Hand-over note after the customer visit

The customer is a small start-up that fits out mountain-rescue and survey crews, one wearer at a time. They want a battery-powered exoskeleton for the lower body. It should help the knees when someone rises, squats or climbs with a loaded backpack. Expect about 20 a year. It is a premium product: safety and weight come before cost.

What they need:
- **Wearer:** up to 80 kg, plus a pack of up to 30 kg. The pack keeps its own harness, so the shoulders are taken.
- **Body sizes, set without new parts:** hip to knee 410 to 450 mm, knee to ankle 410 to 450 mm, pelvis 340 to 370 mm wide.
- **Help at each knee:** 35 N m continuously and 100 N m for short pushes, with the knee bent about 60°. Some help over the rest of the travel.
- **Knee travel:** straight to at least 110° bent. Up to 360°/s unloaded, so that it never holds back a step.
- **Mass:** 11 kg with boots and battery.
- **Width:** a standing wearer walks through an 800 mm doorway.
- **Flat battery:** the legs must stay free to move.
- **Emergency stop:** the wearer hits it with a flat hand. Nothing may restart by itself afterwards.
- **Weather:** outdoor work, with rain and sweat.

What it must fit:
- Their slide-on tool batteries, 21.6 V and 5 Ah, with a case of 64 x 78 x 134 mm. The wearer changes the battery himself, without tools and without seeing it.
- Their size 44 work boots. Each heel has two M5 nuts, 32 mm apart across the boot, and each boot has a pressure-sensing insole with a plug.

How it is made, and by whom, is open.

The designer's answer:

**What the knees must carry**

1. **Two load cases size the legs.** In a squat with the shank leaning 28°, the knee is 425 × sin 28° = 200 mm ahead of the ankle. Half the pack then loads each knee with 30 × 9.81 / 2 × 0.2 = 29 N m, so 35 N m continuous carries the pack and 100 N m is for the push upward. The hardest case is unpowered: the wearer sinks onto the bent stop, at 110 × 9.81 / 2 × 0.25 m = 135 N m a knee.

2. **Only the knees are driven.** Powered hips would add two more actuators of about 0.9 kg each to a tight mass. Hips and ankles follow the wearer on plain bushes.

**Straightening a knee without locking it**

3. **A ball screw pulls on a lever.** A gearbox on the knee's axis would need about 93:1 with the same motor. That means several stages or a strain-wave gear, whose friction the wearer feels when the battery is flat. A 4 mm lead on a 60 mm lever gives 2π × 60 / 4 = 94:1 in one stage, and the screw runs back. There is no brake.

4. **The lever points forward.** Behind the knee, thigh and calf close on each other at 120°. In front, the rod pulls to straighten the leg. A 40 mm lever would need 2.5 kN and 1.8 N m from the motor; 60 mm needs 1.7 kN and 1.2 N m. The stroke is 104 mm, from 321.7 to 425.3 mm between eyes.

5. **Torque chain.** A frameless motor, 45 mm in diameter, gives 0.42 N m rated and 1.2 N m peak. At 90 % efficiency the rod pulls 2π × 1.2 × 0.9 / 0.004 = 1,696 N at peak and 594 N rated. The screw is rated at 4.5 kN and the load pin in the rear eye at 3 kN. Thrust bearings on both sides of a cover plate hold the screw. Motor and screw share one axis, so the thick end is only 50 mm across.

**A leg frame beside the leg**

6. **The thigh frame is 17.8 mm thick 7075.** The rod runs 41 mm outside the frame's middle, which bends it with 1,696 × 0.041 = 69 N m. Rails of 18 and 8 mm, less a 4.5 mm strap hole, see about 60 MPa from that bending.

7. **Ribs carry the thigh pad.** On the bent stop, 135 N m over the 163 mm from knee to pad is 828 N. Two 7.94 mm ribs in the 1.9 mm sheet hood take 414 N each on an arm of about 110 mm. That is about 150 MPa in their 15 mm deep corners. At the first tapped hole on the slope, 8 mm deep, a rib alone would see about 305 MPa; the sheet screwed to it shares that.

8. **The knee is a fork round a tongue.** A 15 mm pin turns in two composite bushes. Metal faces stop it at 0° and 120°, and rubber cords touch about 3° earlier. Two hardened 5 mm dowels, 16 mm apart, key the tongue's fitting to the frame. Ignoring screw friction, 135 / 0.016 = 8.4 kN on each, or 210 MPa on the aluminium. A second, light hinge on the inner side supports the hood.

9. **The shank hangs on a 7 mm strut.** A 7075 bow takes the upper shin pad. The printed shell carries the lower pad and the lower strap's inner end. A stirrup under the heel takes the leg's load to the ground.

**Holding the pelvis without shoulder straps**

10. **The wearer sits in a strap.** On the bent stop each leg lifts the hoop with 135 / 0.425 = 318 N. A belt alone would ride up. A 50 mm strap under the buttocks, tilted 40°, takes about 415 N a side; its buckle is rated at 1 kN.

11. **Rows of holes set the size.** Thigh and shank move in 10 mm steps and the hoop in 15 mm steps. Telescopic tubes would need clamps that can slip.

12. **Each hip has three hinges in series.** Hardened pins in curved slots end rotation and flexion; flats on the knuckle end abduction.

**Power, stopping and sitting down**

13. **Sitting down makes power.** 110 kg sinking at 0.4 m/s gives 430 W. A 1.2 ohm resistor takes 27² / 1.2 = 607 W for the second or so of a descent, against 100 W continuous, and is bolted to the hoop, which cools it. It works with the battery out too. One second in four at 430 W already averages 108 W, so repeated squats and long descents have to be worked out.

14. **The stop button stands on the right thigh**, 7 mm proud of the motor. One contact drops the relay; the other shuts both motor bridges. Only a separate arm button restores power.

15. **The battery slides down a rail** at the right rear. The rail's top narrows by 2 mm a side, so that it is found by feel.

16. **Cables cross joints in slack.** Each leg's cables loop at the hip and end in a sealed plug. The insole's cable passes close to the knee's axis and loops behind the ankle. The left leg's cables pass the battery in a duct.

**Making 20 sets a year**

No part earns a mould.
- **Milled 7075:** frames, forks, brackets and pivots. Bores that must line up within a piece are reamed in one set-up.
- **Laser-cut 5052, bent or rolled:** hoop, hood, stirrup, saddles. It takes the bends without cracking.
- **Laser-cut 7075 and 6061:** ribs, bow, inner knee plates and strap bars, drilled or tapped in jigs.
- **Turned:** actuator bodies. The motor housing's seats are bored in one chucking.
- **Printed PETG:** housing, shin shells, encoder cups, duct.
- **Cut sheet and webbing:** ABS covers, foam, rubber, polyester straps with laser-sealed edges.
- **Boards:** power, controller, two drive and four encoder boards, varnished against damp.
- **Bought:** motors, ball screws, bearings, bushes, load pins, shoulder screws, connectors, switches, buckles, battery and boots.

**Assembly and service**

1. Build each screw with its bearings, bolt it into the motor housing, then add motor, encoder, cap, rod and tube.
2. Fit hip link, hood, straps, drive board, knee fitting and actuator bracket to the thigh frame; pin in the actuator.
3. Slide the shank's fork onto the tongue; add outer cheek, knee pin, rod pin and bow.
4. Slide in the main thigh panel, then add ankle, shell, straps and boot.
5. Build the pelvis, and hang each leg on one hip screw.
6. Plug in, dock the battery, zero the sensors and try the stop.

For service, a leg comes off with its hip screw and plug. The main panel slides out from under the actuator to reach the drive board; on the right, the stop button's leads and cup come off first.

**Check against the brief**

The model doesn't yet have the changes that are named here. Every miss holds up its release; the buyer is asked only about mass that can't be shed.

- **35 and 100 N m at 60°:** to be tested. The sums give 35.6 and 101.8 N m before friction in the bushes and wiper, which may take that margin. At half speed the drive allows peak torque for only half a second. The lever's arm shrinks to 26 mm straight and 33 mm fully bent, leaving 44 and 56 N m at peak, which meets the wish for some help there. If friction leaves under 100 N m, or a push outlasts the half second, motor and supply must grow.
- **360°/s unloaded:** missed once the battery falls below 21.4 V. At 21.6 V the motor's unloaded 5,700 rpm gives 363°/s where the knee is slowest, and drag may take that margin. It needs a faster winding, or a drive that weakens the field.
- **Knee travel 110°:** met, 0 to 120°; the last 3° or so at each end squeeze the rubber cords.
- **Leg lengths:** met, 405 to 455 mm for both. At the shortest thigh the frame meets the hip bracket at about 113° of hip flexion, short of its 120° stop; the frame must be cut back or the stop slot shortened.
- **Pelvis width:** met, 331 to 376 mm between pads.
- **11 kg:** missed. The pieces add up to about 12.6 kg, still to be weighed. Frames, hoods, hoop and shanks must lose 1.6 kg, by thinning or in carbon fibre (not the hoop, which cools the resistor, nor the hoods, which would need a mould), with strength and price worked out anew. If some of it stays, would the buyer carry it?
- **800 mm doorway:** met. 310 mm to the stop button and 305 mm to the left load pin, plus 30 mm at the widest hoop, is 645 mm; toes turned out 15° stay under 700 mm.
- **80 kg wearer with 30 kg pack:** to be tested on the bent stop.
- **Free when flat:** no brake and a screw that runs back; drag to be tested.
- **Emergency stop:** missed. A flat hand can press the button, whose 4 mm travel ends 3 mm above the motor. It cuts the power and only the arm button restores it, which is to be tested; but a stop in mid-squat also removes the support, and the wearer can fall. The stop must make the drive board of a leg that bears weight short its motor's windings, so that the knee sinks slowly before it goes free, while a swinging leg stays free to step; braking torque, heat and the supply for this have to be worked out, and tested with the full pack and in mid-stride.
- **Rain and sweat:** to be tested. Thigh frames, ribs, knee fittings, the forks' cheeks and spacers, ankle brackets and the actuators' end eyes are drawn in bare 7075 and must be anodised.
- **Battery change by feel:** to be tested. The case size is as given; rail, catch and blades must first be matched to one of their batteries. Both knees at continuous torque draw up to 24 A, which empties 5 Ah in about 12 minutes.
- **Boots:** not shown yet. The stirrup takes both heel nuts, 32 mm apart, in a recess cut 10 mm into each heel; how deep the nuts lie in their boots has to be measured.
- **Cost:** not costed.

Two more weak spots remain. The abduction hinge lies beside the pelvis, so in a side step the leg slides in its straps, by an estimated 23 mm at 10°; unless trials show that wearers bear this, the hinge must move behind the hip joint. The printed shell takes half the lower strap's pull, on the bent stop 135 / 0.213 / 2 = 317 N, which needs a pull test.

design.py (build123d, millimetres) builds the pieces and their assembly, and ends with product, the parts list, where each made piece names the folder of its shop programs. Part 1 of 5:

FILE: design.py
"""Powered knee exoskeleton: a hip hoop with battery, and two legs whose knees are pulled straight by ball-screw actuators.

The wearer faces +x. Leg pieces are drawn for the right leg, with y toward the wearer; the left leg is its mirror image.
"""
import functools
import math
from bisect import bisect
from itertools import accumulate

from build123d import *


# ---- Skeleton, in the squat
THIGH, SHANK, ANKLE_Z = 425, 425, 100
HIP_Y = 212  # from the middle of the pelvis to the hip's upright axis
SPLAY, HIP_FLEX, KNEE_FLEX = 15, 58, 86
ABDUCT_RANGE, SPLAY_RANGE, HIP_RANGE = (-10, 30), (-10, 30), (-15, 120)
KNEE_RANGE, ANKLE_RANGE, ROLL_RANGE = (0, 120), (-25, 40), (-12, 12)
LEG_Y = 78  # the middle of the wearer's knee and foot, from the thigh panel's face
ANKLE_FLEX = KNEE_FLEX - HIP_FLEX
HIP_Z = ANKLE_Z + SHANK * math.cos(math.radians(ANKLE_FLEX)) + THIGH * math.cos(math.radians(HIP_FLEX))

# ---- Fits and stock
PLAY = 0.1  # end play at each bush flange
FLANGE = 1  # thickness of a bush's flange
LEAD_IN, EDGE_BREAK = 0.4, 0.25
BONDED = 0.03  # a bearing's seat is so much over a bonded outer ring
GLIDE = 0.35  # the play of an acetal guide in a drawn tube's bore
CLEAR = {2.5: 2.9, 3: 3.4, 4: 4.5, 5: 5.5, 6: 6.6}
PITCH = {2.5: 0.45, 3: 0.5, 4: 0.7, 5: 0.8, 6: 1, 8: 1.25}
SUNK_HEAD = {4: 8.96, 5: 11.2}  # countersunk, ISO 10642
DOWEL, PIN_PRESS = 5, 0.02  # an m6 pin is pressed into a hole that is reamed so much under size
STOP_PIN, STOP_SLOT, SLOT_DEEP = 6, 6.2, 6.5  # hardened pins in curved slots end the passive axes' ranges
DOWEL_HOLE, STOP_PIN_HOLE = DOWEL - PIN_PRESS, STOP_PIN - PIN_PRESS
SMALL_PIN, SMALL_SEAT, BIG_PIN, BIG_SEAT = 8, 10, 10, 12  # shoulder screws and the seats of their bushes
SHORT_SHOULDER, HIP_SHOULDER, YOKE_SHOULDER = 10, 20, 30  # the links that turn on them are thinner by flanges and play
PLATE, WEBBING, BOARD = 4.76, 1.5, 1.6
WIDE_STRAP, NARROW_STRAP = 50, 38
BAR_W, BAR_PITCH = 14, {WIDE_STRAP: 30, NARROW_STRAP: 24}  # a tapped bar and two screws clamp each strap across its width
STRAP_END = 16  # from a strap's end to its screws
STRAP_GAP, FOLD_R, TAIL_RISE = 1, 1.55, 7.6  # a strap turns back round its buckle's cam, and its tail lies so far over it

# ---- Hip pivots
ABDUCT_Z = 62  # the fore-and-aft axis above the flexion axis
KNUCKLE_L, KNUCKLE_H, KNUCKLE_OUT, KNUCKLE_IN = 44, YOKE_SHOULDER - 2 * (FLANGE + PLAY), 11, 18
SPLAY_STOP_R, HIP_STOP_R = 15, 17
SPLAY_PIN_DEEP, HIP_BRACKET_TAP = 9, 14.5
SPLAY_MID, SPLAY_SWEEP, HIP_SWEEP = sum(SPLAY_RANGE) / 2, SPLAY_RANGE[1] - SPLAY_RANGE[0], HIP_RANGE[1] - HIP_RANGE[0]
SPLAY_SLOTS = [(middle - SPLAY_SWEEP / 2, SPLAY_SWEEP, SPLAY_STOP_R) for middle in (0, 180)]  # start, sweep and radius
HIP_SLOT = (90 - HIP_SWEEP / 2, HIP_SWEEP, HIP_STOP_R)
HIP_STOP_AT = 180 - sum(HIP_RANGE) / 2  # the hip link's stop pin, in degrees from the thigh's length
HIP_LUG, HIP_BASE = SHORT_SHOULDER - FLANGE - 4 * PLAY, 6
HIP_GAP = KNUCKLE_L + 2 * (FLANGE + PLAY)
HIP_BRACKET_SCREWS = [(sx * (HIP_GAP + HIP_LUG) / 2, sz * 7.5) for sx in (-1, 1) for sz in (-1, 1)]
YOKE_OUT, YOKE_T, YOKE_IN, YOKE_R, YOKE_HEAD, YOKE_TIP, YOKE_NOSE = 15, 14, 11, 24, 17, 15, 13
YOKE_TOP = ABDUCT_Z - KNUCKLE_H / 2 - FLANGE - PLAY

# ---- Pelvis
HOOP_Y = HIP_Y - KNUCKLE_IN - HIP_BASE - PLATE  # inside
HOOP_FRONT, HOOP_BACK, HOOP_R, HOOP_H, HOOP_Z, HOOP_CORNER = 62, -163, 92, 68, 44, 8
HOOP_END, ARM_END = 75, -4  # the arm laps behind the hoop; its rows of holes set the width inside from 351 to 396
LAP_Y, LAP_Z, LAP_PITCH, LAP_HOLES = (66, 36), (-22, 8), 15, 6
HOOP_PATH = [(HOOP_BACK, HOOP_END), (HOOP_BACK, -HOOP_Y, HOOP_R), (HOOP_FRONT, -HOOP_Y)]
ARM_PATH = [(HOOP_FRONT, HOOP_Y), (HOOP_BACK - PLATE, HOOP_Y, HOOP_R), (HOOP_BACK - PLATE, ARM_END)]
BELT_Z, EAR_W, EAR_ROOT = 115, 32, 50  # two ears carry the belt over the crests of the hips, clear of the raised thighs
PAD_T, BACK_PAD_H, BACK_PAD_Z, BACK_PAD_FRONT = 10, 120, 20, 20
BACK_PAD_PATH = [(BACK_PAD_FRONT, HOOP_Y - PAD_T), (HOOP_BACK + PAD_T, HOOP_Y - PAD_T, HOOP_R - PAD_T),
                 (HOOP_BACK + PAD_T, PAD_T - HOOP_Y, HOOP_R - PAD_T), (BACK_PAD_FRONT, PAD_T - HOOP_Y)]
BELT_SCREW_X, BELT_SIDE, BELT_FRONT, BELT_BEND, BELT_END = 46, 72, 110, 105, 22
BELT_RUN = [(BELT_SCREW_X - STRAP_END, -HOOP_Y - PLATE), (BELT_SIDE, -HOOP_Y - PLATE, 12), (BELT_FRONT, -BELT_BEND, 80), (BELT_FRONT, -BELT_END)]
SEAT_TILT, SEAT_SCREWS, SEAT_SIDE, SEAT_DEEP, SEAT_HALF, SEAT_R = 40, -37, 45, 130, 128, (60, 70)  # a strap under the buttocks, in line with the hips' axis
SEAT_BUCKLE, SEAT_PAD_W, SEAT_PAD_END, SEAT_GAP = 60, 70, 44, 2  # the back pad's wings end so far from the strap
BOX_X, BOX_Z, BOX_W, BOX_H, BOX_D, BOX_WALL, BOX_R = -80, 13, 52, 130, 63, 3, 5
BOX_SCREW_X, BOX_SCREW_Z, WEDGE_W, WEDGE_H = (14, -17), (6, 36), 16, 44  # the rear pair clamps through a wedge on the hoop's bend
BOX_SCREWS = [(x, z) for x in BOX_SCREW_X for z in BOX_SCREW_Z]
BOX_POST, BOX_POST_H, LID_POST, LID_POST_H = 8, 6, 9, 12
LID_T, LID_RIB_W, LID_RIB_H, LID_SCREW_Z = 3, 28, 4, 58
GASKET_T, GASKET_SQUEEZE, LID_BOSS = 3, 0.3, 7.5  # the lid is drawn down on two bosses
ARM_BUTTON_Z, ARM_THREAD, ARM_HOLE, LAMP_Z, LAMP_X = 34, 12, 12.2, 17, (-8, 8)  # the wearer's button and two lamps, on the lid's rib
PIPE_D, PIPE_L, SOUND_AT, SOUND_HOLE, MEMBRANE = 3, 21, (-18, 28), 3, (8, 0.3)  # light pipes, and the sounder's port behind a membrane
BOX_RIM = BOX_D - GASKET_T * (1 - GASKET_SQUEEZE)
DRAIN_D, DRAIN_AT = 2, (10, 6)  # (x, depth) in the floor
GROMMET_HOLE, GROMMET_D, GROMMET_LIP, GROMMET_BARB = 14, 18, 2, 0.5  # an XT30 or MR30 plug passes the hole, and a split grommet then seals it
ROCKER_HOLE, ROCKER_DEEP = (19.2, 12.9), 38
BOX_TOP_GROMMETS, BOX_FRONT_GROMMET = [(-10, 14), (10, 14)], (30, 38)  # (x, depth) in the top wall; (z, depth) in the front wall
DOCK_DEEP, RAIL_STEM, RAIL_HEAD, RAIL_STEP, RAIL_TOP, LEDGE_T, LEDGE_OUT = 29, 40, 50, 3.5, 30, 4, 12
RAIL_TAPER, RAIL_LEAD = 2, 12  # the rail's top narrows by so much a side, so that the battery finds it blind
CONTACT_H, CONTACT_W, CONTACT_T, CONTACT_GRIP, CONTACT_WALL, CONTACT_SCREW_PITCH, CONTACT_WIRE_HOLE = 14, 38, 6, 3.8, 4, 26, 12
CATCH_Z, CATCH_NOTCH = -45, 3.5
CATCH_H = 0.8  # the battery's catch is sprung, stands 3 mm into its notch and is drawn back by the red button
BATTERY_W, BATTERY_D, BATTERY_H, TOWER_W, TOWER_D, SLIDE_PLAY = 64, 78, 134, 12, 62, 0.3
RELEASE_W, RELEASE_H, RELEASE_X, RELEASE_Z = 38, 21, -TOWER_W - BATTERY_W / 2 - 3, 15
SEAM, BATTERY_SEAM, GAUGE, GAUGE_Z = 0.8, 12, (12, 36), 62  # the joint of its case's halves, from the tower's side, and the charge gauge's recess
CLIP_Z, CLIP_Y, CLAMP_X = 25, (-60, 70), -62  # the left leg's cables on the hoop
DUCT_AT, DUCT_HALF, DUCT_R, DUCT_H, DUCT_WALL = 41.5, 22.5, 85, 10, 2  # on the hoop's edge, in degrees round its bend: it keeps the cables out of the battery's way
SKIRT_FROM, SKIRT_T, SKIRT_H, DUCT_SCREW_AT, DUCT_SCREW_Z, DUCT_SEAT = -2.5, 3.4, 17, (3.5, 16.5), -10, 3
HIP_BOARD, HIP_BOARD_HOLES, HIP_BOARD_GAP = (104, 43), (96, 35), 35
RESISTOR_Y, RESISTOR_Z, RESISTOR_HOLES, RESISTOR_FOOT = -57, 34, (35, 37), 3.5
GUARD_L, GUARD_HALF, GUARD_PILLAR, GUARD_GAP, GUARD_T, GUARD_R = 74, 26, 25, 2, 1.21, 1.5  # keeps pack, clothes and hands off the resistor

# ---- Thigh: x from hip to knee, z toward the front of the leg
PANEL_T, FRAME_T, FRAME_TOP, FRAME_LOW, FINGER_R = 2, HIP_SHOULDER - 2 * (FLANGE + PLAY), 96, -20, 15
FRAME_IN = PANEL_T + FRAME_T
FRAME_NOSE, FRAME_BROW, FRAME_BACK = (388, 15), 313, ((24, 63), (70, FRAME_TOP))
FINGER_FROM, FINGER_STEP = 401, 6  # beyond the hood the frame carries only the knee's encoder, and is thinned from both faces
BELLY_Z, BELLY_X, BELLY_RUN_OUT = -24, 330, 20  # the lower rail, 18 by 17.8, takes the actuator's offset pull
HIP_LINK_HALF, HIP_LINK_L, HIP_LINK_LOBE, HIP_LINK_SCREWS = 10, 53, 6.5, (26, 46)  # the hip's axis lies in a link that is screwed on the lower rail's tail
TAIL_END, TAIL_ROOT, TAIL_FIRST, TAIL_HOLES, TAIL_PITCH = -17, 74, -4, 8, 10  # the tail's row of holes sets the thigh from 405 to 455
TAIL_ROOF, TAIL_CORNER, HIP_PANEL_STEP = 12.5, 4, 31
RIB_PITCH, RIB_T = 62, 7.94  # two ribs in the hood, one on each side of the strap, take the thigh pad's load into both rails
RIB_FOOT, RIB_CORNER, RIB_RIDGE, RIB_TIP = 8, 15, 11, 5  # their depths
RIB_LOW, RIB_WAIST, RIB_FILLET, RIB_TAPER, RIB_END, RIB_SCREWS, RIB_TAP = -22, 0, 22, 48, 66, (24, 58), 7  # the taper, end and screws down the facet
WINDOW = [(106, -6, 7), (335, -6, 7), (335, 13, 7), (379, 13, 5), (308, 88, 7), (79, 88, 7), (52, 68, 5), (73, 55, 7)]
KNEE_CLIP, KNEE_GAP = (396, 3), (356, 26)  # the knee's cables pass a clip on the outer face and a gap in the panel
RAIL_Z, LUG_Z, LUG_R = -15, 82, 6
LOOP_X, THIGH_STRAP_X = 130, 262
RIB_X = [THIGH_STRAP_X + s * RIB_PITCH / 2 for s in (-1, 1)]
REAR_LUG, PANEL_LUG, RIB_BOLTS = (115, LUG_Z), (THIGH_STRAP_X, LUG_Z), [(x, z) for x in RIB_X for z in (LUG_Z, RAIL_Z)]
LUGS = [REAR_LUG, PANEL_LUG, *RIB_BOLTS[::2]]
HOOD_SCREWS = [(88, RAIL_Z), (325, RAIL_Z), (385, -14), REAR_LUG]
HIP_PANEL_SCREWS, PANEL_SCREWS = [(-11, -17), HOOD_SCREWS[0]], [(162, RAIL_Z), (212, RAIL_Z), HOOD_SCREWS[1], PANEL_LUG]
CUP_SCREWS = [REAR_LUG, (74, 90.5)]  # they hold the stop button's cup on the right leg, and the panel on the left
LIGHTENING, LIGHTENING_D = (45, 36), 26
STRUT_SHOWN = 5.5  # the panel leaves so much of the frame's front strut bare
PANEL_SEAM, HEAD_HOLE = 0.5, 9  # the main panel slides out from under the actuator; the hip panel holds the actuator's leads
SOCKET_ALONG, SOCKET_THREAD, SOCKET_WALL = 40, 14, 14  # the leg's connector, on the frame's rear edge
STOP_AT, STOP_CUP_D, STOP_CUP_H, STOP_CUP_TOP = (92, 80.5), 31, 35, 2  # the button stands proud of the motor, for a flat hand
STOP_HOLE, STOP_POCKET, STOP_WINDOW = 16.2, 27.5, 19
CUP_FOOT, CUP_EAR_R, CUP_SPIGOT = 5, 5.5, 9  # two spigots pass the panel and stand on the frame
PANEL_GROMMET = (116, 2)
DRIVE_BOARD, DRIVE_HOLES, DRIVE_AT, DRIVE_STANDOFF = (150, 64), (142, 56), (228, 35.5), 6
STANDOFF_HOLE, CLINCH_HOLE = 4.2, 5.4  # for self-clinching M3 standoffs and M4 nuts
HOOD_T, HOOD_R, HOOD_TOP_W, HOOD_IN = 1.9, 2.5, 60, 142
WALL_IN = FRAME_IN + HOOD_T  # the hood's face toward the wearer
HOOD_SHOULDER = FRAME_TOP - HOOD_T - HOOD_R  # where the first bend begins
HOOD_SLOPE, HOOD_FLARE = 25, 25  # the facet falls toward the inner side, and the upright cheek opens toward the hip, for thighs to 170 across
HOOD_ROOT, HOOD_RIDGE, HOOD_HEM, FACET_HEEL = (108, FRAME_BROW), (132, FRAME_BROW), (286, 350), 236  # x at the ends of its three long bends
HOOD_TAB_X, HOOD_TAB_Z = 376, (-7, 34)  # where the cheek turns parallel to the wall again
LIP_X, LIP_L, LIP_ANGLE, LIP_INSET = 315, 24, 40, 4
FACET_BAR = 97  # down the facet
INNER_SCREWS = [(-36, 1), (-36, 25), (-24, 11)]  # from the knee
THIGH_PAD, THIGH_PAD_T, THIGH_PAD_AT, RIB_SLOT = (110, 50), 12, (THIGH_STRAP_X, 55), 8.5  # under the facet, and proud of the ribs
SIDE_PAD, SIDE_PAD_AT = (66, 60), (193, 4)  # on the wall
THIN_PAD_T, PAD_OVER, CHEEK_PAD_DROP = 6, 4, 14  # the inner pads stand over the sheet's edges
LOOP_TILT = 11
LOOP_PATH = [(-40, 0), (84, 0, 50), (84, 188, 92), (-160, 188, 92), (-160, 0, 92), (-41, 0)]  # along z and y, from its screw
LOOP_PAD_W, LOOP_PAD_END = 50, -58  # it lines the loop's rear half
LOOP_BUCKLE, THIGH_BUCKLE, CALF_BUCKLE, ANKLE_BUCKLE = 119, 55, 45, 42  # along their straps' straight runs
THIGH_STRAP_DEEP, THIGH_STRAP_R = -95, (85, 40)

# ---- Knee
ACT_Y, ACT_PIVOT = -30, (50, 36)
LEVER, LEVER_LEAN = 60, 27
EYE_AT = (LEVER * math.sin(math.radians(LEVER_LEAN)), LEVER * math.cos(math.radians(LEVER_LEAN)))
FORK_GAP, CHEEK_T, STRUT_T, TONGUE_R = 19, 4, 7, 20
EYE_W = TONGUE_T = FORK_GAP - 2 * (FLANGE + PLAY)
KNEE_PIN, KNEE_SEAT = 15, 17  # two flanged composite bushes 15 x 17 x 9
FITTING_BACK, FITTING_STEP, FITTING_FRONT, FITTING_TOP, FITTING_FOOT = -85, -67, -40, 10, 12
FITTING_SCREWS, FITTING_DOWELS = [(-76, -5), (-52, -9)], [(-63, -13), (-62, 3)]
FITTING_COUNTERBORE, FITTING_SUNK, FITTING_DOWEL_DEEP = 11, 6.5, 8
DOWEL_SLOT = (DOWEL + 1, DOWEL + 0.03)  # the frame takes one of the fitting's dowels in a reamed hole, and the other in a slot that points at it
TAB_REACH, TAB_LOW, TAB_HIGH = 38, 4, 13  # the stop for the straight knee
STOP_PAD_D, STOP_PAD_L, STOP_PAD_PROUD = 10, 16, 1.5  # rubber cords in the spacer meet the fitting 3 degrees before the metal does
FLEX_PAD_AT, STRAIGHT_PAD_AT = 27, 30  # from the knee
SPACER_BACK, SPACER_FRONT, SPACER_LOW, SPACER_STEP = -22, 20, -70, -43
FORK_SCREWS, FORK_DOWELS = [(-11, -48), (10, -62)], [(-13, -62), (11, -51)]
BRACKET_FOOT, BRACKET_BACK, BRACKET_FRONT, BRACKET_HALF, BRACKET_R, BRACKET_CHEEK, BRACKET_THROAT = 7, -24, 14, 23, 11, 6, -14.5
BRACKET_H, BRACKET_SCREWS = PANEL_T - ACT_Y + FORK_GAP / 2 + BRACKET_CHEEK, [(x, z) for x in (-18, 8) for z in (-17, 17)]
LOAD_PIN_L, LOAD_PIN_HEAD = 33, (14, 9)
KEEPER_T, KEEPER_W, KEEPER_FLAT, KEEPER_SCREWS = 2.28, 20, 2, [(-19.3, s * 6) for s in (-1, 1)]  # a plate in the pin's slot turns its gauges along the rod
KEEPER_TAP = 9
ENCODER_D, ENCODER_HOLES, CUP_D, CUP_FLOOR, CUP_H, CUP_SLOT, CUP_OUTLET = 26, 21, 30, 12, 17, 13, (4, 11.4)
FINGER_FACE = PANEL_T + FINGER_STEP
MAGNET_D, MAGNET_H = 6, 2.5
KNEE_PIN_HEAD, KNEE_PIN_HEAD_H, KNEE_PIN_TAIL, KNEE_PIN_SCREWS = 32, 2.5, 5, [(s * 13, 0) for s in (-1, 1)]
INNER_PIN, INNER_SEAT, INNER_R = 5, 7, 13

# ---- Shank: z up the shin from the knee, x forward
LEVER_HEAD = [(36, 24, 9), (*EYE_AT, 11), (-17, 48, -25), (0, 0, 19), (-13, -16, 11)]  # from the front over the eye and round the knee
STRUT_HALF, STRUT_WAIST, STRUT_END = 16, -130, -335
STRUT_Y = ACT_Y + FORK_GAP / 2  # its outer face
LINK_T, LINK_TOP, LINK_SCREWS = 9, -213, (-255, -325)
LINK_FIRST, LINK_HOLES, LINK_PITCH = -225, 13, 10  # the row sets the shank from 405 to 455
CALF_Z, ANKLE_STRAP_Z, INNER_PLATE_END, INNER_PLATE_HALF = -104, -290, -124, 14
INNER_PLATE_Y = HOOD_IN + PLATE + FLANGE + PLAY  # the shank plate's face toward the knee
SHELL_WALL = 2
SHELL_ROWS = [(-25, -53, 158, -80, 54, (5, 4), -12), (30, -53, 158, -80, 52, (5, 4), -12), (72, -53, 158, -80, 44, (4.5, 4), -12),
              (112, -43, 158, -80, 40, (3.7, 4), -12), (165, -30, 147, -80, 39, (3.3, 4), -12), (230, -29, 134, -80, 40, (3.2, 4), -12),
              (300, -29, 125, -80, 44, (3.1, 4), -12), (345, -29, 123, -80, 49, (3, 4), -12), (385, -29, 124, -80, 53, (3, 4), -12)]
SHELL_SIDE = [(-22, 70), (39, -31, 5), (80, -25, 60), (150, -29, 60), (218, -29, 60), (262, -20, 60), (335, -20, 30), (372, 2, 20), (368, 36, 30), (335, 70)]
PRINT_FOOT, PRINT_FOOT_D = (-7, 7, 54.2), 6  # the shell lies on it in the printer
KNEECAP_Y, KNEECAP_Z, KNEECAP_R = 94, 52, 84
SHELL_OUT_SCREW, SHELL_IN_SCREW, SHELL_BOSS, SHELL_WEB = (0, -220), (0, -45), 14, 4.4  # the straps' eight screws hold it too
COLLAR_BORE, COLLAR_D, COLLAR_L, COLLAR_FLANGE, COLLAR_FLANGE_T, COLLAR_PLAY = 4.3, 7, 2.4, 10.5, 1, 0.3  # each screw clamps through a collar, not through the print
SHELL_SEAT, STRAP_PLATE_T = COLLAR_L + COLLAR_FLANGE_T, 2.28  # a plate backs the lower strap's inner end
BOW_Z, BOW_T, BOW_R, BOW_FOOT, BOW_TOE, BOW_HEEL = -77, 7.94, 69, (-15, 17), (0, 12), 10  # a bow from the strut to the inner plate takes the shin's load
BOW_SCREWS, BOW_INNER_SCREW, BOW_TAP = [(x, BOW_Z) for x in (-10, 10)], (sum(BOW_TOE) / 2, BOW_Z), 12.5
CUFF_T, CUFF_HALF, CUFF_SCREW_AT, CUFF_TAP = 1.52, 50, 45, 7.5  # the sheet saddle in the bow
SADDLE_X, SADDLE_Y, SADDLE_R, SADDLE_HALF, SADDLE_Z = -29, 70, 58, 42, -280
SADDLE_RIBS, SADDLE_RIB_T, SADDLE_PITCH = 5, 3.6, 12
SHIN_PAD_H, SHIN_PAD_T, SHIN_PAD_HALF = 50, THIN_PAD_T, 40
ANKLE_STRAP_Y = 116  # the lower strap's inner end
CALF_BACK, ANKLE_BACK = -90, -72

# ---- Ankle and foot
ROLL_Z, ANKLE_STOP_R = -30, 15
ANKLE_SLOT = (90 + ANKLE_RANGE[0], ANKLE_RANGE[1] - ANKLE_RANGE[0], ANKLE_STOP_R)
ANKLE_SHOULDER = 30  # it passes the knuckle's two bushes and the link's reamed bore
ANKLE_T, ANKLE_L, ANKLE_LOW, ANKLE_EAR = ANKLE_SHOULDER - LINK_T - 2 * (FLANGE + PLAY), 23.8, 17, 7
ANKLE_Y = STRUT_Y + STRUT_T + LINK_T + FLANGE + PLAY + ANKLE_T / 2
ANKLE_LUG, ANKLE_BASE, ANKLE_LUG_R, ANKLE_HALF = 7, 6, 8.5, 13
ANKLE_RUBBER, RUBBER_POCKET = (18, 12, 6), (22, 15, 3.5)  # the pocket's length, width and corner
ANKLE_BRACKET_TAP = 12.5
ANKLE_GAP = ANKLE_L + 2 * (FLANGE + PLAY)
ANKLE_REACH = (ANKLE_T / 2 + ANKLE_HALF * math.sin(math.radians(ROLL_RANGE[1]))) / math.cos(math.radians(ROLL_RANGE[1]))  # the base's edges end the roll
RUBBER_FLOOR = ANKLE_T / 2 + ANKLE_RUBBER[2]
ANKLE_BRACKET_SCREWS = [(sx * (ANKLE_GAP + ANKLE_LUG) / 2, sz * 7) for sx in (-1, 1) for sz in (-1, 1)]
STIRRUP_T, STIRRUP_W, STIRRUP_R, STIRRUP_TOP, STIRRUP_END, HEEL_SCREWS = 6.35, 48, 9.5, -15, LEG_Y + 30, (LEG_Y - 16, LEG_Y + 16)
TREAD_W, TREAD_T, TREAD_HOLE = 44, 4, 12  # under the stirrup, where the leg's load goes into the ground
STIRRUP_LOW = TREAD_T + STIRRUP_T - ANKLE_Z
STIRRUP_Y = ANKLE_Y + ANKLE_REACH + ANKLE_BASE + STIRRUP_T  # its face toward the boot
STIRRUP_PATH = [(STIRRUP_Y, STIRRUP_TOP), (STIRRUP_Y, STIRRUP_LOW, STIRRUP_R), (STIRRUP_END, STIRRUP_LOW)]
STIRRUP_HOLES = [(0, STIRRUP_TOP - ROLL_Z - z, x, CLEAR[4]) for x, z in ANKLE_BRACKET_SCREWS]
SOLE_TOP = -76
BOOT_ROWS = [(-70, -37, 37, -110, 12, (3, 6), -70), (-20, -41, 41, -110, 10, (3, 6), -70), (40, -42, 44, -110, 13, (2.8, 6), -70), (75, -44, 47, -110, 6, (2.4, 6), -70),
             (110, -47, 51, -110, -9, (2.2, 6), -70), (150, -48, 53, -110, -25, (2.3, 6), -70), (222, -39, 49, -110, -32, (2.5, 6), -70)]
SOLE_OUTLINE = [(-79, 0), (-66, -31), (-25, -43), (40, -44), (110, -52), (165, -52), (208, -32), (227, 6), (210, 41), (160, 58), (105, 55), (40, 48), (-25, 45), (-66, 31)]
BOOT_PLUG, BOOT_PLUG_TILT, BOOT_PLUG_L = (66, -30, -6), -72, 34
ANKLE_LOOP = [(-14, 34, z, 12) for z in (2, 30)]  # the insole's cable turns behind the ankle's axis, with slack for a pointed foot on the longest shank

# ---- Boards. A socket is at (x, y) from its board's middle; one that lies flat has its mouth there, and the way it faces.
BATTERY_VOLTS, LEG_AMPS, BRAKE_OHMS = 21.6, 12, 1.2
BOARD_CORNER, BOARD_HOLE, ENCODER_HOLE = 3, 3.2, 2.7
DRIVE_SOCKETS = {"power": (-75, 9, 180), "motor": (-75, -9, 180), "bus": (47, 31, 90), "stop": (32, 31, 90), "motor encoder": (14, -31, 270), "load pin": (30, -31, 270),
                 "thermistor": (3, -31, 270), "knee encoder": (74, -8, 0), "insole": (74, 8, 0)}
POWER_SOCKETS = {"battery": (15, 15), "right": (15, -3), "left": (43, -8.5, 0), "resistor": (43, 8.5, 0), "switch": (-3, -8.5), "right bus": (14, -11.5), "left bus": (0, -16.5), "controller": (-42.5, -6)}
FLAT_PLUG, UPRIGHT_PLUG = 4, 6  # where a cable enters its plug, over the board's underside
XT30_PIN, MOTOR_PIN, PLUG_DEEP = 2.5, 3.5, 7  # the power plugs: their poles from the middle, and how far a lead reaches in
EDGE_RUN, BUNDLE = 39, 1.8  # the cables' run beside the drive board, and the radius of a bundle
CONTROLLER_SOCKET, ENCODER_SOCKET, ENCODER_PLUG = (-43, -9, 180), 1, 2.1  # the encoder's lies on its back, with its mouth toward +x
BUTTON_SOCKET = (40, 9, 270)

# ---- Actuator: stations along its axis, from the rear eye
HOUSING_D, TUBE_D, TUBE_BORE, ROD_D, ROD_BORE, GLAND_D = 50, 31.75, 25.4, 22, 15.875, 33
CAP_S, HOUSING_S, CONE_S, TUBE_S, GLAND_S, NOSE_S = 14, 19, 88, 122, 263, 278
EYE_R, EYE_NECK, EYE_TAPER, EYE_REACH = 13, 15, 30, 38
CAP_THREAD, TUBE_THREAD, GLAND_THREAD_D, ROD_THREAD, FINE, SPIGOT, RELIEF = 47, 30, 28, 18, 1, 11, 2
CAP_END, CAP_HOLLOW, CAP_FLOOR, SEAL_GROOVE, SEAL_W = HOUSING_S + 8.5, 40, HOUSING_S - 0.5, 44.7, 2.5
OUTLET_S, OUTLET_D, LEAD_BUSH_BORE = 33.5, 8, 6
VENT_D, VENT_PRESS, VENT_L, VENT_R = 6, 0.08, 4, 16.5  # the stroke's air breathes through a sintered plug in the rear cap
SHIELD_S, SHIELD_T, SHIELD_D, SHIELD_PRESS, LEAD_HOLE, LEAD_R, ENCODER_STANDOFF = 38, 6, 45.8, 0.08, 7, 17, 10
STATOR_S, STACK, STATOR_D, STATOR_BORE, WINDING, AIR_GAP, ROTOR_BORE, ROTOR_OVER = 51, 20, 45, 31.5, 4, 0.6, 23, 2
HUB_S, HUB_END, HUB_FLANGE, KEY, KEY_S, KEY_L = 47, 68, 26, 2, 52, 12
HUB_SHIM = (6, 12, 1)  # DIN 988: spreads the nut's clamp from the screw's narrow shoulder into the hub
COVER_S, COVER_D, COVER_SCREW_R, COVER_TAP = 82, 43, 16.5, 8.5
THRUST_D, THRUST_H, THRUST_SUNK, SLEEVE_L, SLEEVE_D = 19, 7, 1, 2, 12
RADIAL_D, RADIAL_W, REAR_D, REAR_W = 24, 8, 13, 5  # bearings 628 and 686
SCREW_D, SCREW_LEAD, JOURNAL, TAIL, SCREW_END, TIP_L = 10, 4, 8, 6, 250, 8
CIRCLIP_T, CIRCLIP_GROOVE, CIRCLIP_SLOT, CIRCLIP_EDGE = 0.7, 5.7, 0.8, 1.2  # DIN 471 for 6 mm
NUT_D, NUT_L, NUT_NOSE, ROD_L, RING_L, RING_BORE = 23, 25, 8, 150, 12, 21
GUIDE_SEAT, GUIDE_L, WIPER_D, WIPER_L = 25, 10, 28, 4
MAGNET_NUT_L, MAGNET_NUT_AF = 8, 9.525
SLEEVE_S = CONE_S - THRUST_SUNK + THRUST_H
SHOULDER_S = SLEEVE_S + SLEEVE_L + RADIAL_W
LOCK_S = COVER_S + THRUST_SUNK - THRUST_H
MOTOR_RATED, MOTOR_PEAK, MOTOR_RPM, SCREW_EFFICIENCY = 0.42, 1.2, 5700, 0.9  # N m

# ---- Bought pieces
HEADS = {"ISO4762": {3: (5.5, 3), 5: (8.5, 5), 6: (10, 6)}, "ISO7380": {2.5: (4.7, 1.4), 3: (5.7, 1.65), 4: (7.6, 2.2), 5: (9.5, 2.75)}, "ISO10642": {4: (SUNK_HEAD[4], 2.48), 5: (SUNK_HEAD[5], 3.1)}}
NUTS = {"ISO7040 M6": (10, 5.2, 7), "ISO7040 M8": (13, 6.8, 9.2), "ISO4035 M8x1": (13, 4, 4)}  # across flats, hexagon's height, height
WASHERS = {4: (4.3, 9, 0.8), 5: (5.3, 10, 1), 8: (8.4, 16, 1.6)}
THICK_WASHER = (6.4, 17, 3)  # DIN 7349: it spans a shoulder screw's neck, so that the whole nut is on the thread
SHOULDER = {5: (4, 4.7, 3, 0.7, 9, 4, 2.5), 8: (6, 11, 4.58, 2.6, 13, 5.5, 4), 10: (8, 13, 6.25, 2.8, 16, 7, 5)}  # thread, its length, neck, its length, head, its height, socket
CLIP_H, CLIP_L, CLIP_CABLE = 6, 9, 7.5
CLAMP_D, CLAMP_W, CLAMP_T, CLAMP_SCREW, CLAMP_END = 6, 10, 1.2, 11, 16
TIE_BUNDLE, TIE_W, TIE_T, TIE_HEAD = 6.6, 2.5, 1, (5, 3.6, 4.7)
BUCKLE_W, BUCKLE_T, BUCKLE_HALF, BUCKLE_GRIP, BUCKLE_PRONG = 57, 10, 39, 17, 31
BLADES = [(-RAIL_STEP, s * 6) for s in (-1, 1)]
BLADE = (5, 0.8, 8)
RESISTOR_L, RESISTOR_W, RESISTOR_BODY, RESISTOR_H, RESISTOR_LEADS, GUARD_STUD = 65, 47.5, 27, 24, 3, 8
ARM_HEAD, ARM_CAP, ARM_DEEP, ARM_TABS, ARM_TRAVEL, ARM_NUT = (14, 1.5), 9, 12, (2.5, 3.5), 1.5, (14, 3)
TRUNK_BORE, PAIR_BORE, MOTOR_BORE = 7, 5.5, 6.2  # what the grommets close on
PLUG_L = 27
STOP_RISE, STOP_DEEP, STOP_TRAVEL, STOP_TERMINALS = 27, 28, 4, (13.3, 8.8)
THRUST_WASHER = 2.2
TAIL_S, TAIL_THREAD_L = SHIELD_S - 5, 5.5
BOOT_ENDS = dict(start=(34, "z"), end=(38, "dome"))
BOOT_WALL, INSOLE_T, HEEL_NUT = 3.5, 2, 11
TOE_CAP, TOE_CAP_T = 145, 1.2


def polar(r, degrees):
    return r * math.cos(math.radians(degrees)), r * math.sin(math.radians(degrees))


def actuator_line(knee):
    """Length between the actuator's eyes, and its slope to the thigh, at that knee angle."""
    x, z = polar(LEVER, 180 - LEVER_LEAN - knee)
    dx, dz = THIGH + x - ACT_PIVOT[0], z - ACT_PIVOT[1]
    return math.hypot(dx, dz), math.degrees(math.atan2(dz, dx))


ACT_LENGTH, ACT_SLOPE = actuator_line(KNEE_FLEX)
ROD_S = ACT_LENGTH - EYE_REACH - ROD_L


# ---- Sketches and sculpted bodies
def side(y):
    """The plane at y whose normal points away from the wearer; its axes are x and z."""
    return Plane.XZ.offset(-y)


def outline(corners):
    """A polygon of corners (x, y) or (x, y, radius)."""
    with BuildSketch(mode=Mode.PRIVATE) as sketch:
        Polygon(*[c[:2] for c in corners], align=None)
        for x, y, *radius in corners:
            if radius:
                fillet(sketch.vertices().sort_by_distance((x, y, 0))[0], radius[0])
    face = sketch.face()
    return face if face.normal_at().Z > 0 else -face


def belt(circles):
    """The outline of a belt laid anticlockwise round circles (x, y, radius); a negative radius is a hollow."""
    runs = []
    for (x0, y0, r0), (x1, y1, r1) in zip(circles, circles[1:] + circles[:1]):
        heading = math.atan2(y1 - y0, x1 - x0) - math.asin((r1 - r0) / math.hypot(x1 - x0, y1 - y0))
        way, out = Vector(math.cos(heading), math.sin(heading)), Vector(math.sin(heading), -math.cos(heading))
        runs.append((Vector(x0, y0) + out * r0, Vector(x1, y1) + out * r1, way))
    edges = []
    for (start, end, way), (following, _, _) in zip(runs, runs[1:] + runs[:1]):
        edges += [Edge.make_line(start, end), Edge.make_tangent_arc(end, way, following)]
    return Face(Wire(edges))


def arc_slot(start, size, radius, width=STOP_SLOT):
    """A curved slot about the origin, in which a stop pin runs."""
    with BuildSketch(mode=Mode.PRIVATE) as sketch:
        SlotArc(CenterArc((0, 0), radius, start, size), width)
    return sketch.face()


def band(path, thickness):
    """The section of a strip that lies to the right of path, bent at corners (x, y, inside radius)."""
    ways = [(Vector(*b[:2]) - Vector(*a[:2])).normalized() for a, b in zip(path, path[1:])]
    outs = [Vector(w.Y, -w.X) for w in ways]
    inner, outer = [], []
    for (x, y, *radius), a, b in zip(path, outs[:1] + outs, outs + outs[-1:]):
        p, left = Vector(x, y) + (a + b) * (thickness / (1 + a.dot(b))), a.cross(b).Z > 0
        inner.append((x, y, *[r + thickness * (not left) for r in radius]))
        outer.append((p.X, p.Y, *[r + thickness * left for r in radius]))
    with BuildLine(mode=Mode.PRIVATE) as line:
        for corners in (inner, outer):
            if len(corners) > 2:
                FilletPolyline(*[c[:2] for c in corners], radius=[c[2] for c in corners[1:-1]])
            else:
                Line(*corners)
        Line(path[0], outer[0])
        Line(path[-1], outer[-1])
    face = Face(line.wire())
    return face if face.normal_at().Z > 0 else -face


def on_band(path, leg, along, across=0):
    """A place on a strip's inner face: z leaves the face, x runs along that leg of its path."""
    a, b = Vector(*path[leg][:2]), Vector(*path[leg + 1][:2])
    way = (b - a).normalized()
    return Plane(a + way * along + Vector(0, 0, across), x_dir=way, z_dir=(-way.Y, way.X, 0)).location


def with_tail(path, run=20):
    """A strap's path with its tail, which turns back in the buckle, follows the last bend and runs on beyond it."""
    before, corner, end = [Vector(*p[:2]) for p in path[-3:]]
    ways, radius = ((corner - before).normalized(), (end - corner).normalized()), path[-2][2] + TAIL_RISE
    a, b = [Vector(w.Y, -w.X) for w in ways]
    fold, over = end + b * TAIL_RISE, corner + (a + b) * (TAIL_RISE / (1 + a.dot(b)))
    tip = over - ways[0] * (radius * math.tan(math.radians(a.get_angle(b)) / 2) + run)
    return [*path[:-1], (end.X, end.Y, FOLD_R), (fold.X, fold.Y, FOLD_R), (over.X, over.Y, radius - WEBBING), (tip.X, tip.Y)]


def lining(path):
    """The path of a pad that lines a stretch of a strap, whose bends all turn to the left."""
    return [(x, y, *[r - THIN_PAD_T for r in radius]) for x, y, *radius in path[::-1]]


def between(a, b, along):
    """The point so far from corner a of a path toward corner b."""
    return tuple(Vector(*a[:2]) + (Vector(*b[:2]) - Vector(*a[:2])).normalized() * along)[:2]


def across_bar(width):
    """Where a bar's two screws lie across a strap of that width."""
    return [s * BAR_PITCH[width] / 2 for s in (-1, 1)]


def anchor(leg, along, width):
    return [(leg, along, across, CLEAR[4]) for across in across_bar(width)]


def chamfered(profile):
    """The points of a turned profile (r, z) or (r, z, chamfer), with the chamfers cut."""
    points = []
    for before, (r, z, *size), after in zip(profile[-1:] + profile, profile, profile[1:] + profile[:1]):
        corner = Vector(r, z)
        points += [corner + (Vector(*p[:2]) - corner).normalized() * size[0] for p in (before, after)] if size else [corner]
    return [(p.X, p.Y) for p in points]


def stud(d, root, tip):
    """The outside of a fine thread, from its shoulder over a relief to its tip."""
    way = math.copysign(1, tip - root)
    return [(d / 2 - 0.8, root), (d / 2 - 0.8, root + way * RELIEF), (d / 2, root + way * RELIEF), (d / 2, tip, 0.7)]


def lathed(profile):
    """Half the section of a turned piece, to revolve about z."""
    return Plane.XZ * outline(chamfered(profile))


def section(x, y0, y1, z0, z1, n, mid):
    """The outline across x: y0 to y1 wide at height mid, z0 to z1 high; n (above, below) is 2 for an ellipse, 6 for nearly square."""
    y, half, edges = (y0 + y1) / 2, (y1 - y0) / 2, []
    for high, power in zip((z1 - mid, z0 - mid), n):
        turns = [k * math.pi / 400 for k in range(401)]
        rise = [abs(math.sin(t)) ** (2 / power) if 0 < k < 400 else 0 for k, t in enumerate(turns)]
        fine = [Vector(x, y + half * math.copysign(abs(math.cos(t)) ** (2 / power), math.cos(t)), mid + high * r) for t, r in zip(turns, rise)]
        run = [0, *accumulate((b - a).length for a, b in zip(fine, fine[1:]))]
        spots = [(bisect(run, s := run[-1] * k / 12) - 1, s) for k in range(1, 12)]
        points = [fine[0], *(fine[i] + (fine[i + 1] - fine[i]) * ((s - run[i]) / (run[i + 1] - run[i])) for i, s in spots), fine[-1]]
        ways = [Vector(0, 0, way * high).normalized() * (run[-1] / 12) for way in (1, -1)]
        edges.append(Edge.make_spline(points, ways, parameters=list(range(13)), scale=False))
    return Wire(edges)


def rounded(row, depth, how):
    """Rows that close an end over depth, as a "dome" or as a barrel about "z"."""
    x, y0, y1, z0, z1, n, mid = row
    y, rows = (y0 + y1) / 2, []
    for f in (0.12, 0.2, 0.3, 0.4, 0.5, 0.6, 0.7, 0.8, 0.87, 0.93, 0.97, 0.99, 1):
        fz = f if how == "dome" else 1 - (1 - f) ** 4 * 1.3
        rows.append((x + depth * (1 - math.sqrt(1 - f * f)), y + (y0 - y) * f, y + (y1 - y) * f, mid + (z0 - mid) * fz, mid + (z1 - mid) * fz, n, mid))
    return rows


def even(rows):
    """Rows at even steps, on curves that pass through the given ones without overshoot."""
    flat = [(*r[:5], *r[5], r[6]) for r in rows]
    steps = [math.hypot(b[0] - a[0], max(abs(v - u) for u, v in zip(a[1:5], b[1:5]))) for a, b in zip(flat, flat[1:])]
    rates = [[(v - u) / h for u, v in zip(a, b)] for a, b, h in zip(flat, flat[1:], steps)]
    slopes = [rates[0], *([2 * p * q / (p + q) if p * q > 0 else 0 for p, q in zip(a, b)] for a, b in zip(rates, rates[1:])), rates[-1]]
    out, count = [], min(max(round(sum(steps) / 15), 20), 40)
    for i in range(count):
        s, k = i * sum(steps) / (count - 1), 0
        while k < len(steps) - 1 and s > steps[k]:
            s, k = s - steps[k], k + 1
        t, h = s / steps[k], steps[k]
        r = [(1 + 2 * t) * (1 - t) ** 2 * a + t * (1 - t) ** 2 * h * p + t * t * (3 - 2 * t) * b + t * t * (t - 1) * h * q
             for a, b, p, q in zip(flat[k], flat[k + 1], slopes[k], slopes[k + 1])]
        out.append((*r[:5], (r[5], r[6]), r[7]))
    return out


def body(rows, wall=0.0, start=None, end=None):
    """A smooth solid through rows (x, y0, y1, z0, z1, n, mid), or with wall the room inside it; start and end (depth, how) close it."""
    near = [(rows[max(k - 1, 0)], rows[min(k + 1, len(rows) - 1)]) for k in range(len(rows))]
    rows = [(r[0], *(r[i] + wall * math.hypot(1, (b[i] - a[i]) / (b[0] - a[0])) * (1 if i % 2 else -1) for i in range(1, 5)), *r[5:]) for r, (a, b) in zip(rows, near)]
    for way, how in ((1, start), (-1, end)):
        first, rest = (rows[0], rows[1:]) if way > 0 else (rows[-1], rows[-2::-1])
        first = (first[0] + way * (wall if how else -bool(wall)), *first[1:])
        rows = ((rounded(first, way * max(how[0] - wall, 1), how[1]) if how else [first]) + rest)[::way]
    return Solid.make_loft([section(*r) for r in even(rows)])


UP, DOWN = (Align.CENTER, Align.CENTER, Align.MIN), (Align.CENTER, Align.CENTER, Align.MAX)
OUTWARD, INWARD, FORWARD, REARWARD, FLIP = Rot(90, 0, 0), Rot(-90, 0, 0), Rot(0, 90, 0), Rot(0, -90, 0), Rot(180, 0, 0)


def outward(y, points):
    """Places at (x, z) points whose own z points away from the wearer."""
    return [Pos(x, y, z) * OUTWARD for x, z in points]


def inward(y, points):
    return [Pos(x, y, z) * INWARD for x, z in points]


def grid(size, centre=(0, 0)):
    return [(centre[0] + a * size[0] / 2, centre[1] + b * size[1] / 2) for a in (-1, 1) for b in (-1, 1)]


def shifted(points, x=0, z=0):
    return [(a + x, b + z) for a, b in points]


def seat(d, depth, both=False):
    """The room of a reamed seat that runs down from z = 0, with a lead-in at its mouth or at both ends."""
    r, c = d / 2, LEAD_IN
    far = [(r, c - depth), (r + c, -depth)] if both else [(r, -depth)]
    return Solid.revolve(lathed([(0, 0), (r + c, 0), (r, -c), *far, (0, -depth)]), 360, Axis.Z)


# ---- Pelvis
BEND_X, BEND_R = HOOP_BACK + HOOP_R - BOX_X, HOOP_R + PLATE  # behind the housing: where the hoop's bend begins, and its outer radius
BOX_GAPS = {x: BEND_R - math.sqrt(BEND_R ** 2 - max(BEND_X - x, 0) ** 2) for x in BOX_SCREW_X}
EAR_TOP = BELT_Z - HOOP_Z + WIDE_STRAP / 2 + 3
EAR = [(HOOP_FRONT, 0), (HOOP_FRONT, EAR_TOP, HOOP_CORNER), (HOOP_FRONT - EAR_W, EAR_TOP, HOOP_CORNER), (HOOP_FRONT - EAR_ROOT, HOOP_H / 2, HOOP_CORNER), (0, HOOP_H / 2), (0, 0)]
SIDE_SUNK = [(5, shifted(HIP_BRACKET_SCREWS, z=ABDUCT_Z - HOOP_Z)), (4, [(BELT_SCREW_X, BELT_Z - HOOP_Z + z) for z in across_bar(WIDE_STRAP)])]
HOOP_SUNK = [(place, d) for d, points in SIDE_SUNK for place in inward(-HOOP_Y, points)]
ARM_SUNK = [(place, d) for d, points in SIDE_SUNK for place in outward(HOOP_Y, points)]
SEAT_PLANE = Rot(0, 90 + SEAT_TILT, 0)  # about the hips' axis: x runs down the strap
SEAT_BOLTS = [(p.X, p.Z - HOOP_Z) for p in [(SEAT_PLANE * Pos(SEAT_SCREWS, 0, across)).position for across in across_bar(WIDE_STRAP)]]
HOOP_HOLES, ARM_HOLES = [(1, x - HOOP_BACK, z, CLEAR[4]) for x, z in SEAT_BOLTS], [(0, HOOP_FRONT - x, z, CLEAR[4]) for x, z in SEAT_BOLTS]
DUCT_ON_HOOP = Pos(HOOP_BACK + HOOP_R, HOOP_R - HOOP_Y, HOOP_H / 2) * Rot(0, 0, -90 - DUCT_AT)  # on the axis of the right bend, with x toward its middle
DUCT_SCREWS = [Rot(0, 0, -angle) * Pos(BEND_R, 0, DUCT_SCREW_Z) * FORWARD for angle in DUCT_SCREW_AT]
LAP_SCREWS = [Pos(HOOP_BACK - PLATE, y, z) * REARWARD for y in LAP_Y for z in LAP_Z]
ARM_ROWS = [(1, HOOP_Y - LAP_Y[0] + (k - 1) * LAP_PITCH, z, CLEAR[5]) for k in range(LAP_HOLES) for z in LAP_Z]
RESISTOR_ON_HOOP = Plane((HOOP_BACK - PLATE, RESISTOR_Y, RESISTOR_Z - HOOP_Z), x_dir=(0, -1, 0), z_dir=(-1, 0, 0)).location
RESISTOR_FEET = grid(RESISTOR_HOLES)
HOOP_TAPPED = [*[(Pos(BOX_X + x, BOX_GAPS[x] - HOOP_Y - PLATE, BOX_Z + z - HOOP_Z) * OUTWARD, 4) for x, z in BOX_SCREWS], *[(place, 5) for place in LAP_SCREWS],
               *[(RESISTOR_ON_HOOP * Pos(*foot), 4) for foot in RESISTOR_FEET], *[(DUCT_ON_HOOP * place, 4) for place in DUCT_SCREWS]]
ARM_TAPPED = [(on_band(ARM_PATH, 0, HOOP_FRONT - CLAMP_X, CLIP_Z - CLAMP_SCREW), 4)]


def hoop_half(path, ear_y, sunk, tapped, holes=()):
    """One side of the hoop and its share of the back, with the belt's ear."""
    with BuildPart() as half:
        extrude(band(path, PLATE), HOOP_H / 2, both=True)
        fillet(half.edges().filter_by(Axis.Y).group_by(Axis.X)[-1], HOOP_CORNER)
        fillet(half.edges().filter_by(Axis.X).sort_by_distance((HOOP_BACK, 0, 0))[:2], HOOP_CORNER)
        extrude(side(ear_y) * outline(EAR), PLATE)
        for place, d in sunk:
            with Locations(place):
                CounterSinkHole(CLEAR[d] / 2, SUNK_HEAD[d] / 2, 2 * PLATE, 90)
        for place, d in [*tapped, *[(on_band(path, *hole[:3]), hole[3]) for hole in holes]]:
            with Locations(place):
                Hole(d / 2, 2 * PLATE)
    return half.part


def make_hip_hoop():
    return hoop_half(HOOP_PATH, -HOOP_Y, HOOP_SUNK, HOOP_TAPPED, HOOP_HOLES)


def make_hoop_arm():
    return hoop_half(ARM_PATH, HOOP_Y + PLATE, ARM_SUNK, ARM_TAPPED, ARM_ROWS + ARM_HOLES)


def strip(path, width, thickness, holes=()):
    """A strap, pad or bent strip, with holes (leg, along, across, diameter)."""
    with BuildPart() as piece:
        extrude(band(path, thickness), width / 2, both=True)
        for *place, d in holes:
            with Locations(on_band(path, *place)):
                Hole(d / 2, 2 * thickness)
    return piece.part


def beside_seat(z):
    """Where the back pad's wings end at that height over the hips' axis, as (x, z) on the pad."""
    tilt = math.radians(SEAT_TILT)
    return z * math.tan(tilt) - (WIDE_STRAP / 2 + SEAT_GAP) / math.cos(tilt), z - BACK_PAD_Z

PAD_LOW, PAD_HIGH = [beside_seat(BACK_PAD_Z + s * BACK_PAD_H / 2) for s in (-1, 1)]
PAD_MITRE = [PAD_LOW, (PAD_HIGH[0], PAD_LOW[1]), PAD_HIGH]


def make_back_pad():
    """It is bonded to the hoop; its left wing slides along the arm as the width is set. Both wings are mitred along the seat strap."""
    with BuildPart() as cushion:
        add(strip(BACK_PAD_PATH, BACK_PAD_H, PAD_T))
        extrude(side(0) * outline(PAD_MITRE), HOOP_Y + 1, both=True, mode=Mode.SUBTRACT)
    return cushion.part


BELT_PATH, BELT_HOLES = with_tail(BELT_RUN), anchor(0, STRAP_END, WIDE_STRAP)


def make_belt_half():
    """Its tail is sewn down at the buckle's socket, and draws the belt tight at the plug."""
    return strip(BELT_PATH, WIDE_STRAP, WEBBING, BELT_HOLES)


BELT_PAD = lining([between(*BELT_RUN[1:3], 12), BELT_RUN[2], (BELT_FRONT, -BUCKLE_HALF - 2)]), WIDE_STRAP, THIN_PAD_T


def make_belt_pad():
    return strip(*BELT_PAD)


def strap_bar(width):
    """It lies across its strap, which runs along x."""
    with BuildPart() as bar:
        with BuildSketch():
            RectangleRounded(BAR_W, width, 3)
        extrude(amount=PLATE)
        with Locations([(0, y) for y in across_bar(width)]):
            Hole(2)
    return bar.part


def make_narrow_bar():
    return strap_bar(NARROW_STRAP)


def make_wide_bar():
    return strap_bar(WIDE_STRAP)


GUARD_H = RESISTOR_FOOT + GUARD_PILLAR
GUARD_PATH = [(GUARD_HALF, GUARD_GAP), (GUARD_HALF, GUARD_H, GUARD_R), (-GUARD_HALF, GUARD_H, GUARD_R), (-GUARD_HALF, GUARD_GAP)]
GUARD_HOLES = [(1, GUARD_HALF - y, x, CLEAR[4]) for x, y in RESISTOR_FEET]


def make_resistor_guard():
    return strip(GUARD_PATH, GUARD_L, GUARD_T, GUARD_HOLES)


def make_cable_duct():
    """A channel that stands mouth down on the hoop's edge, over the cables that pass the battery; its skirt is screwed to the hoop."""
    inner, top = DUCT_R - DUCT_WALL, DUCT_H + DUCT_WALL
    pad_top = BACK_PAD_Z + BACK_PAD_H / 2 - HOOP_Z - HOOP_H / 2
    channel = [(inner, pad_top), (DUCT_R, pad_top), (DUCT_R, DUCT_H), (BEND_R - DUCT_WALL, DUCT_H), (BEND_R - DUCT_WALL, 0), (BEND_R, 0), (BEND_R, top), (inner, top)]
    skirt = [(BEND_R, -SKIRT_H), (BEND_R + SKIRT_T, -SKIRT_H), (BEND_R + SKIRT_T, top), (BEND_R, top)]
    with BuildPart() as duct:
        for profile, start in ((channel, -DUCT_HALF), (skirt, SKIRT_FROM)):
            revolve(Rot(0, 0, -DUCT_HALF) * lathed(profile), Axis.Z, DUCT_HALF - start)
        with Locations([place * Pos(0, 0, SKIRT_T) for place in DUCT_SCREWS]):
            CounterBoreHole(CLEAR[4] / 2, WASHERS[4][1] / 2 + 0.5, SKIRT_T - DUCT_SEAT, 2 * SKIRT_T)
    return duct.part


BOX_POSTS, LID_SCREWS = grid(HIP_BOARD_HOLES[::-1]), [(0, -LID_SCREW_Z), (0, LID_SCREW_Z)]
DOCK_FACE = -BOX_W / 2
CONTACT_SCREWS = [Pos(DOCK_FACE, -DOCK_DEEP + s * CONTACT_SCREW_PITCH / 2, RAIL_TOP + CONTACT_H / 2) * REARWARD for s in (-1, 1)]
BOX_GROMMETS = [*[Pos(x, -deep, BOX_H / 2) for x, deep in BOX_TOP_GROMMETS], Pos(BOX_W / 2, -BOX_FRONT_GROMMET[1], BOX_FRONT_GROMMET[0]) * FORWARD]
ROCKER_AT = Pos(0, -ROCKER_DEEP, BOX_H / 2)


def rail_section(play=0.0, taper=0.0):
    """The dock's T-rail, seen from above, from the middle of the dock's face; taper narrows it by so much a side."""
    stem, head, face = RAIL_STEM / 2 + play - taper, RAIL_HEAD / 2 + play - taper, play - taper / 2
    half = [(1, stem), (face - RAIL_STEP, stem), (face - RAIL_STEP, head), (-2 * RAIL_STEP - face, head)]
    return outline([*half, *[(x, -y) for x, y in half[::-1]]])
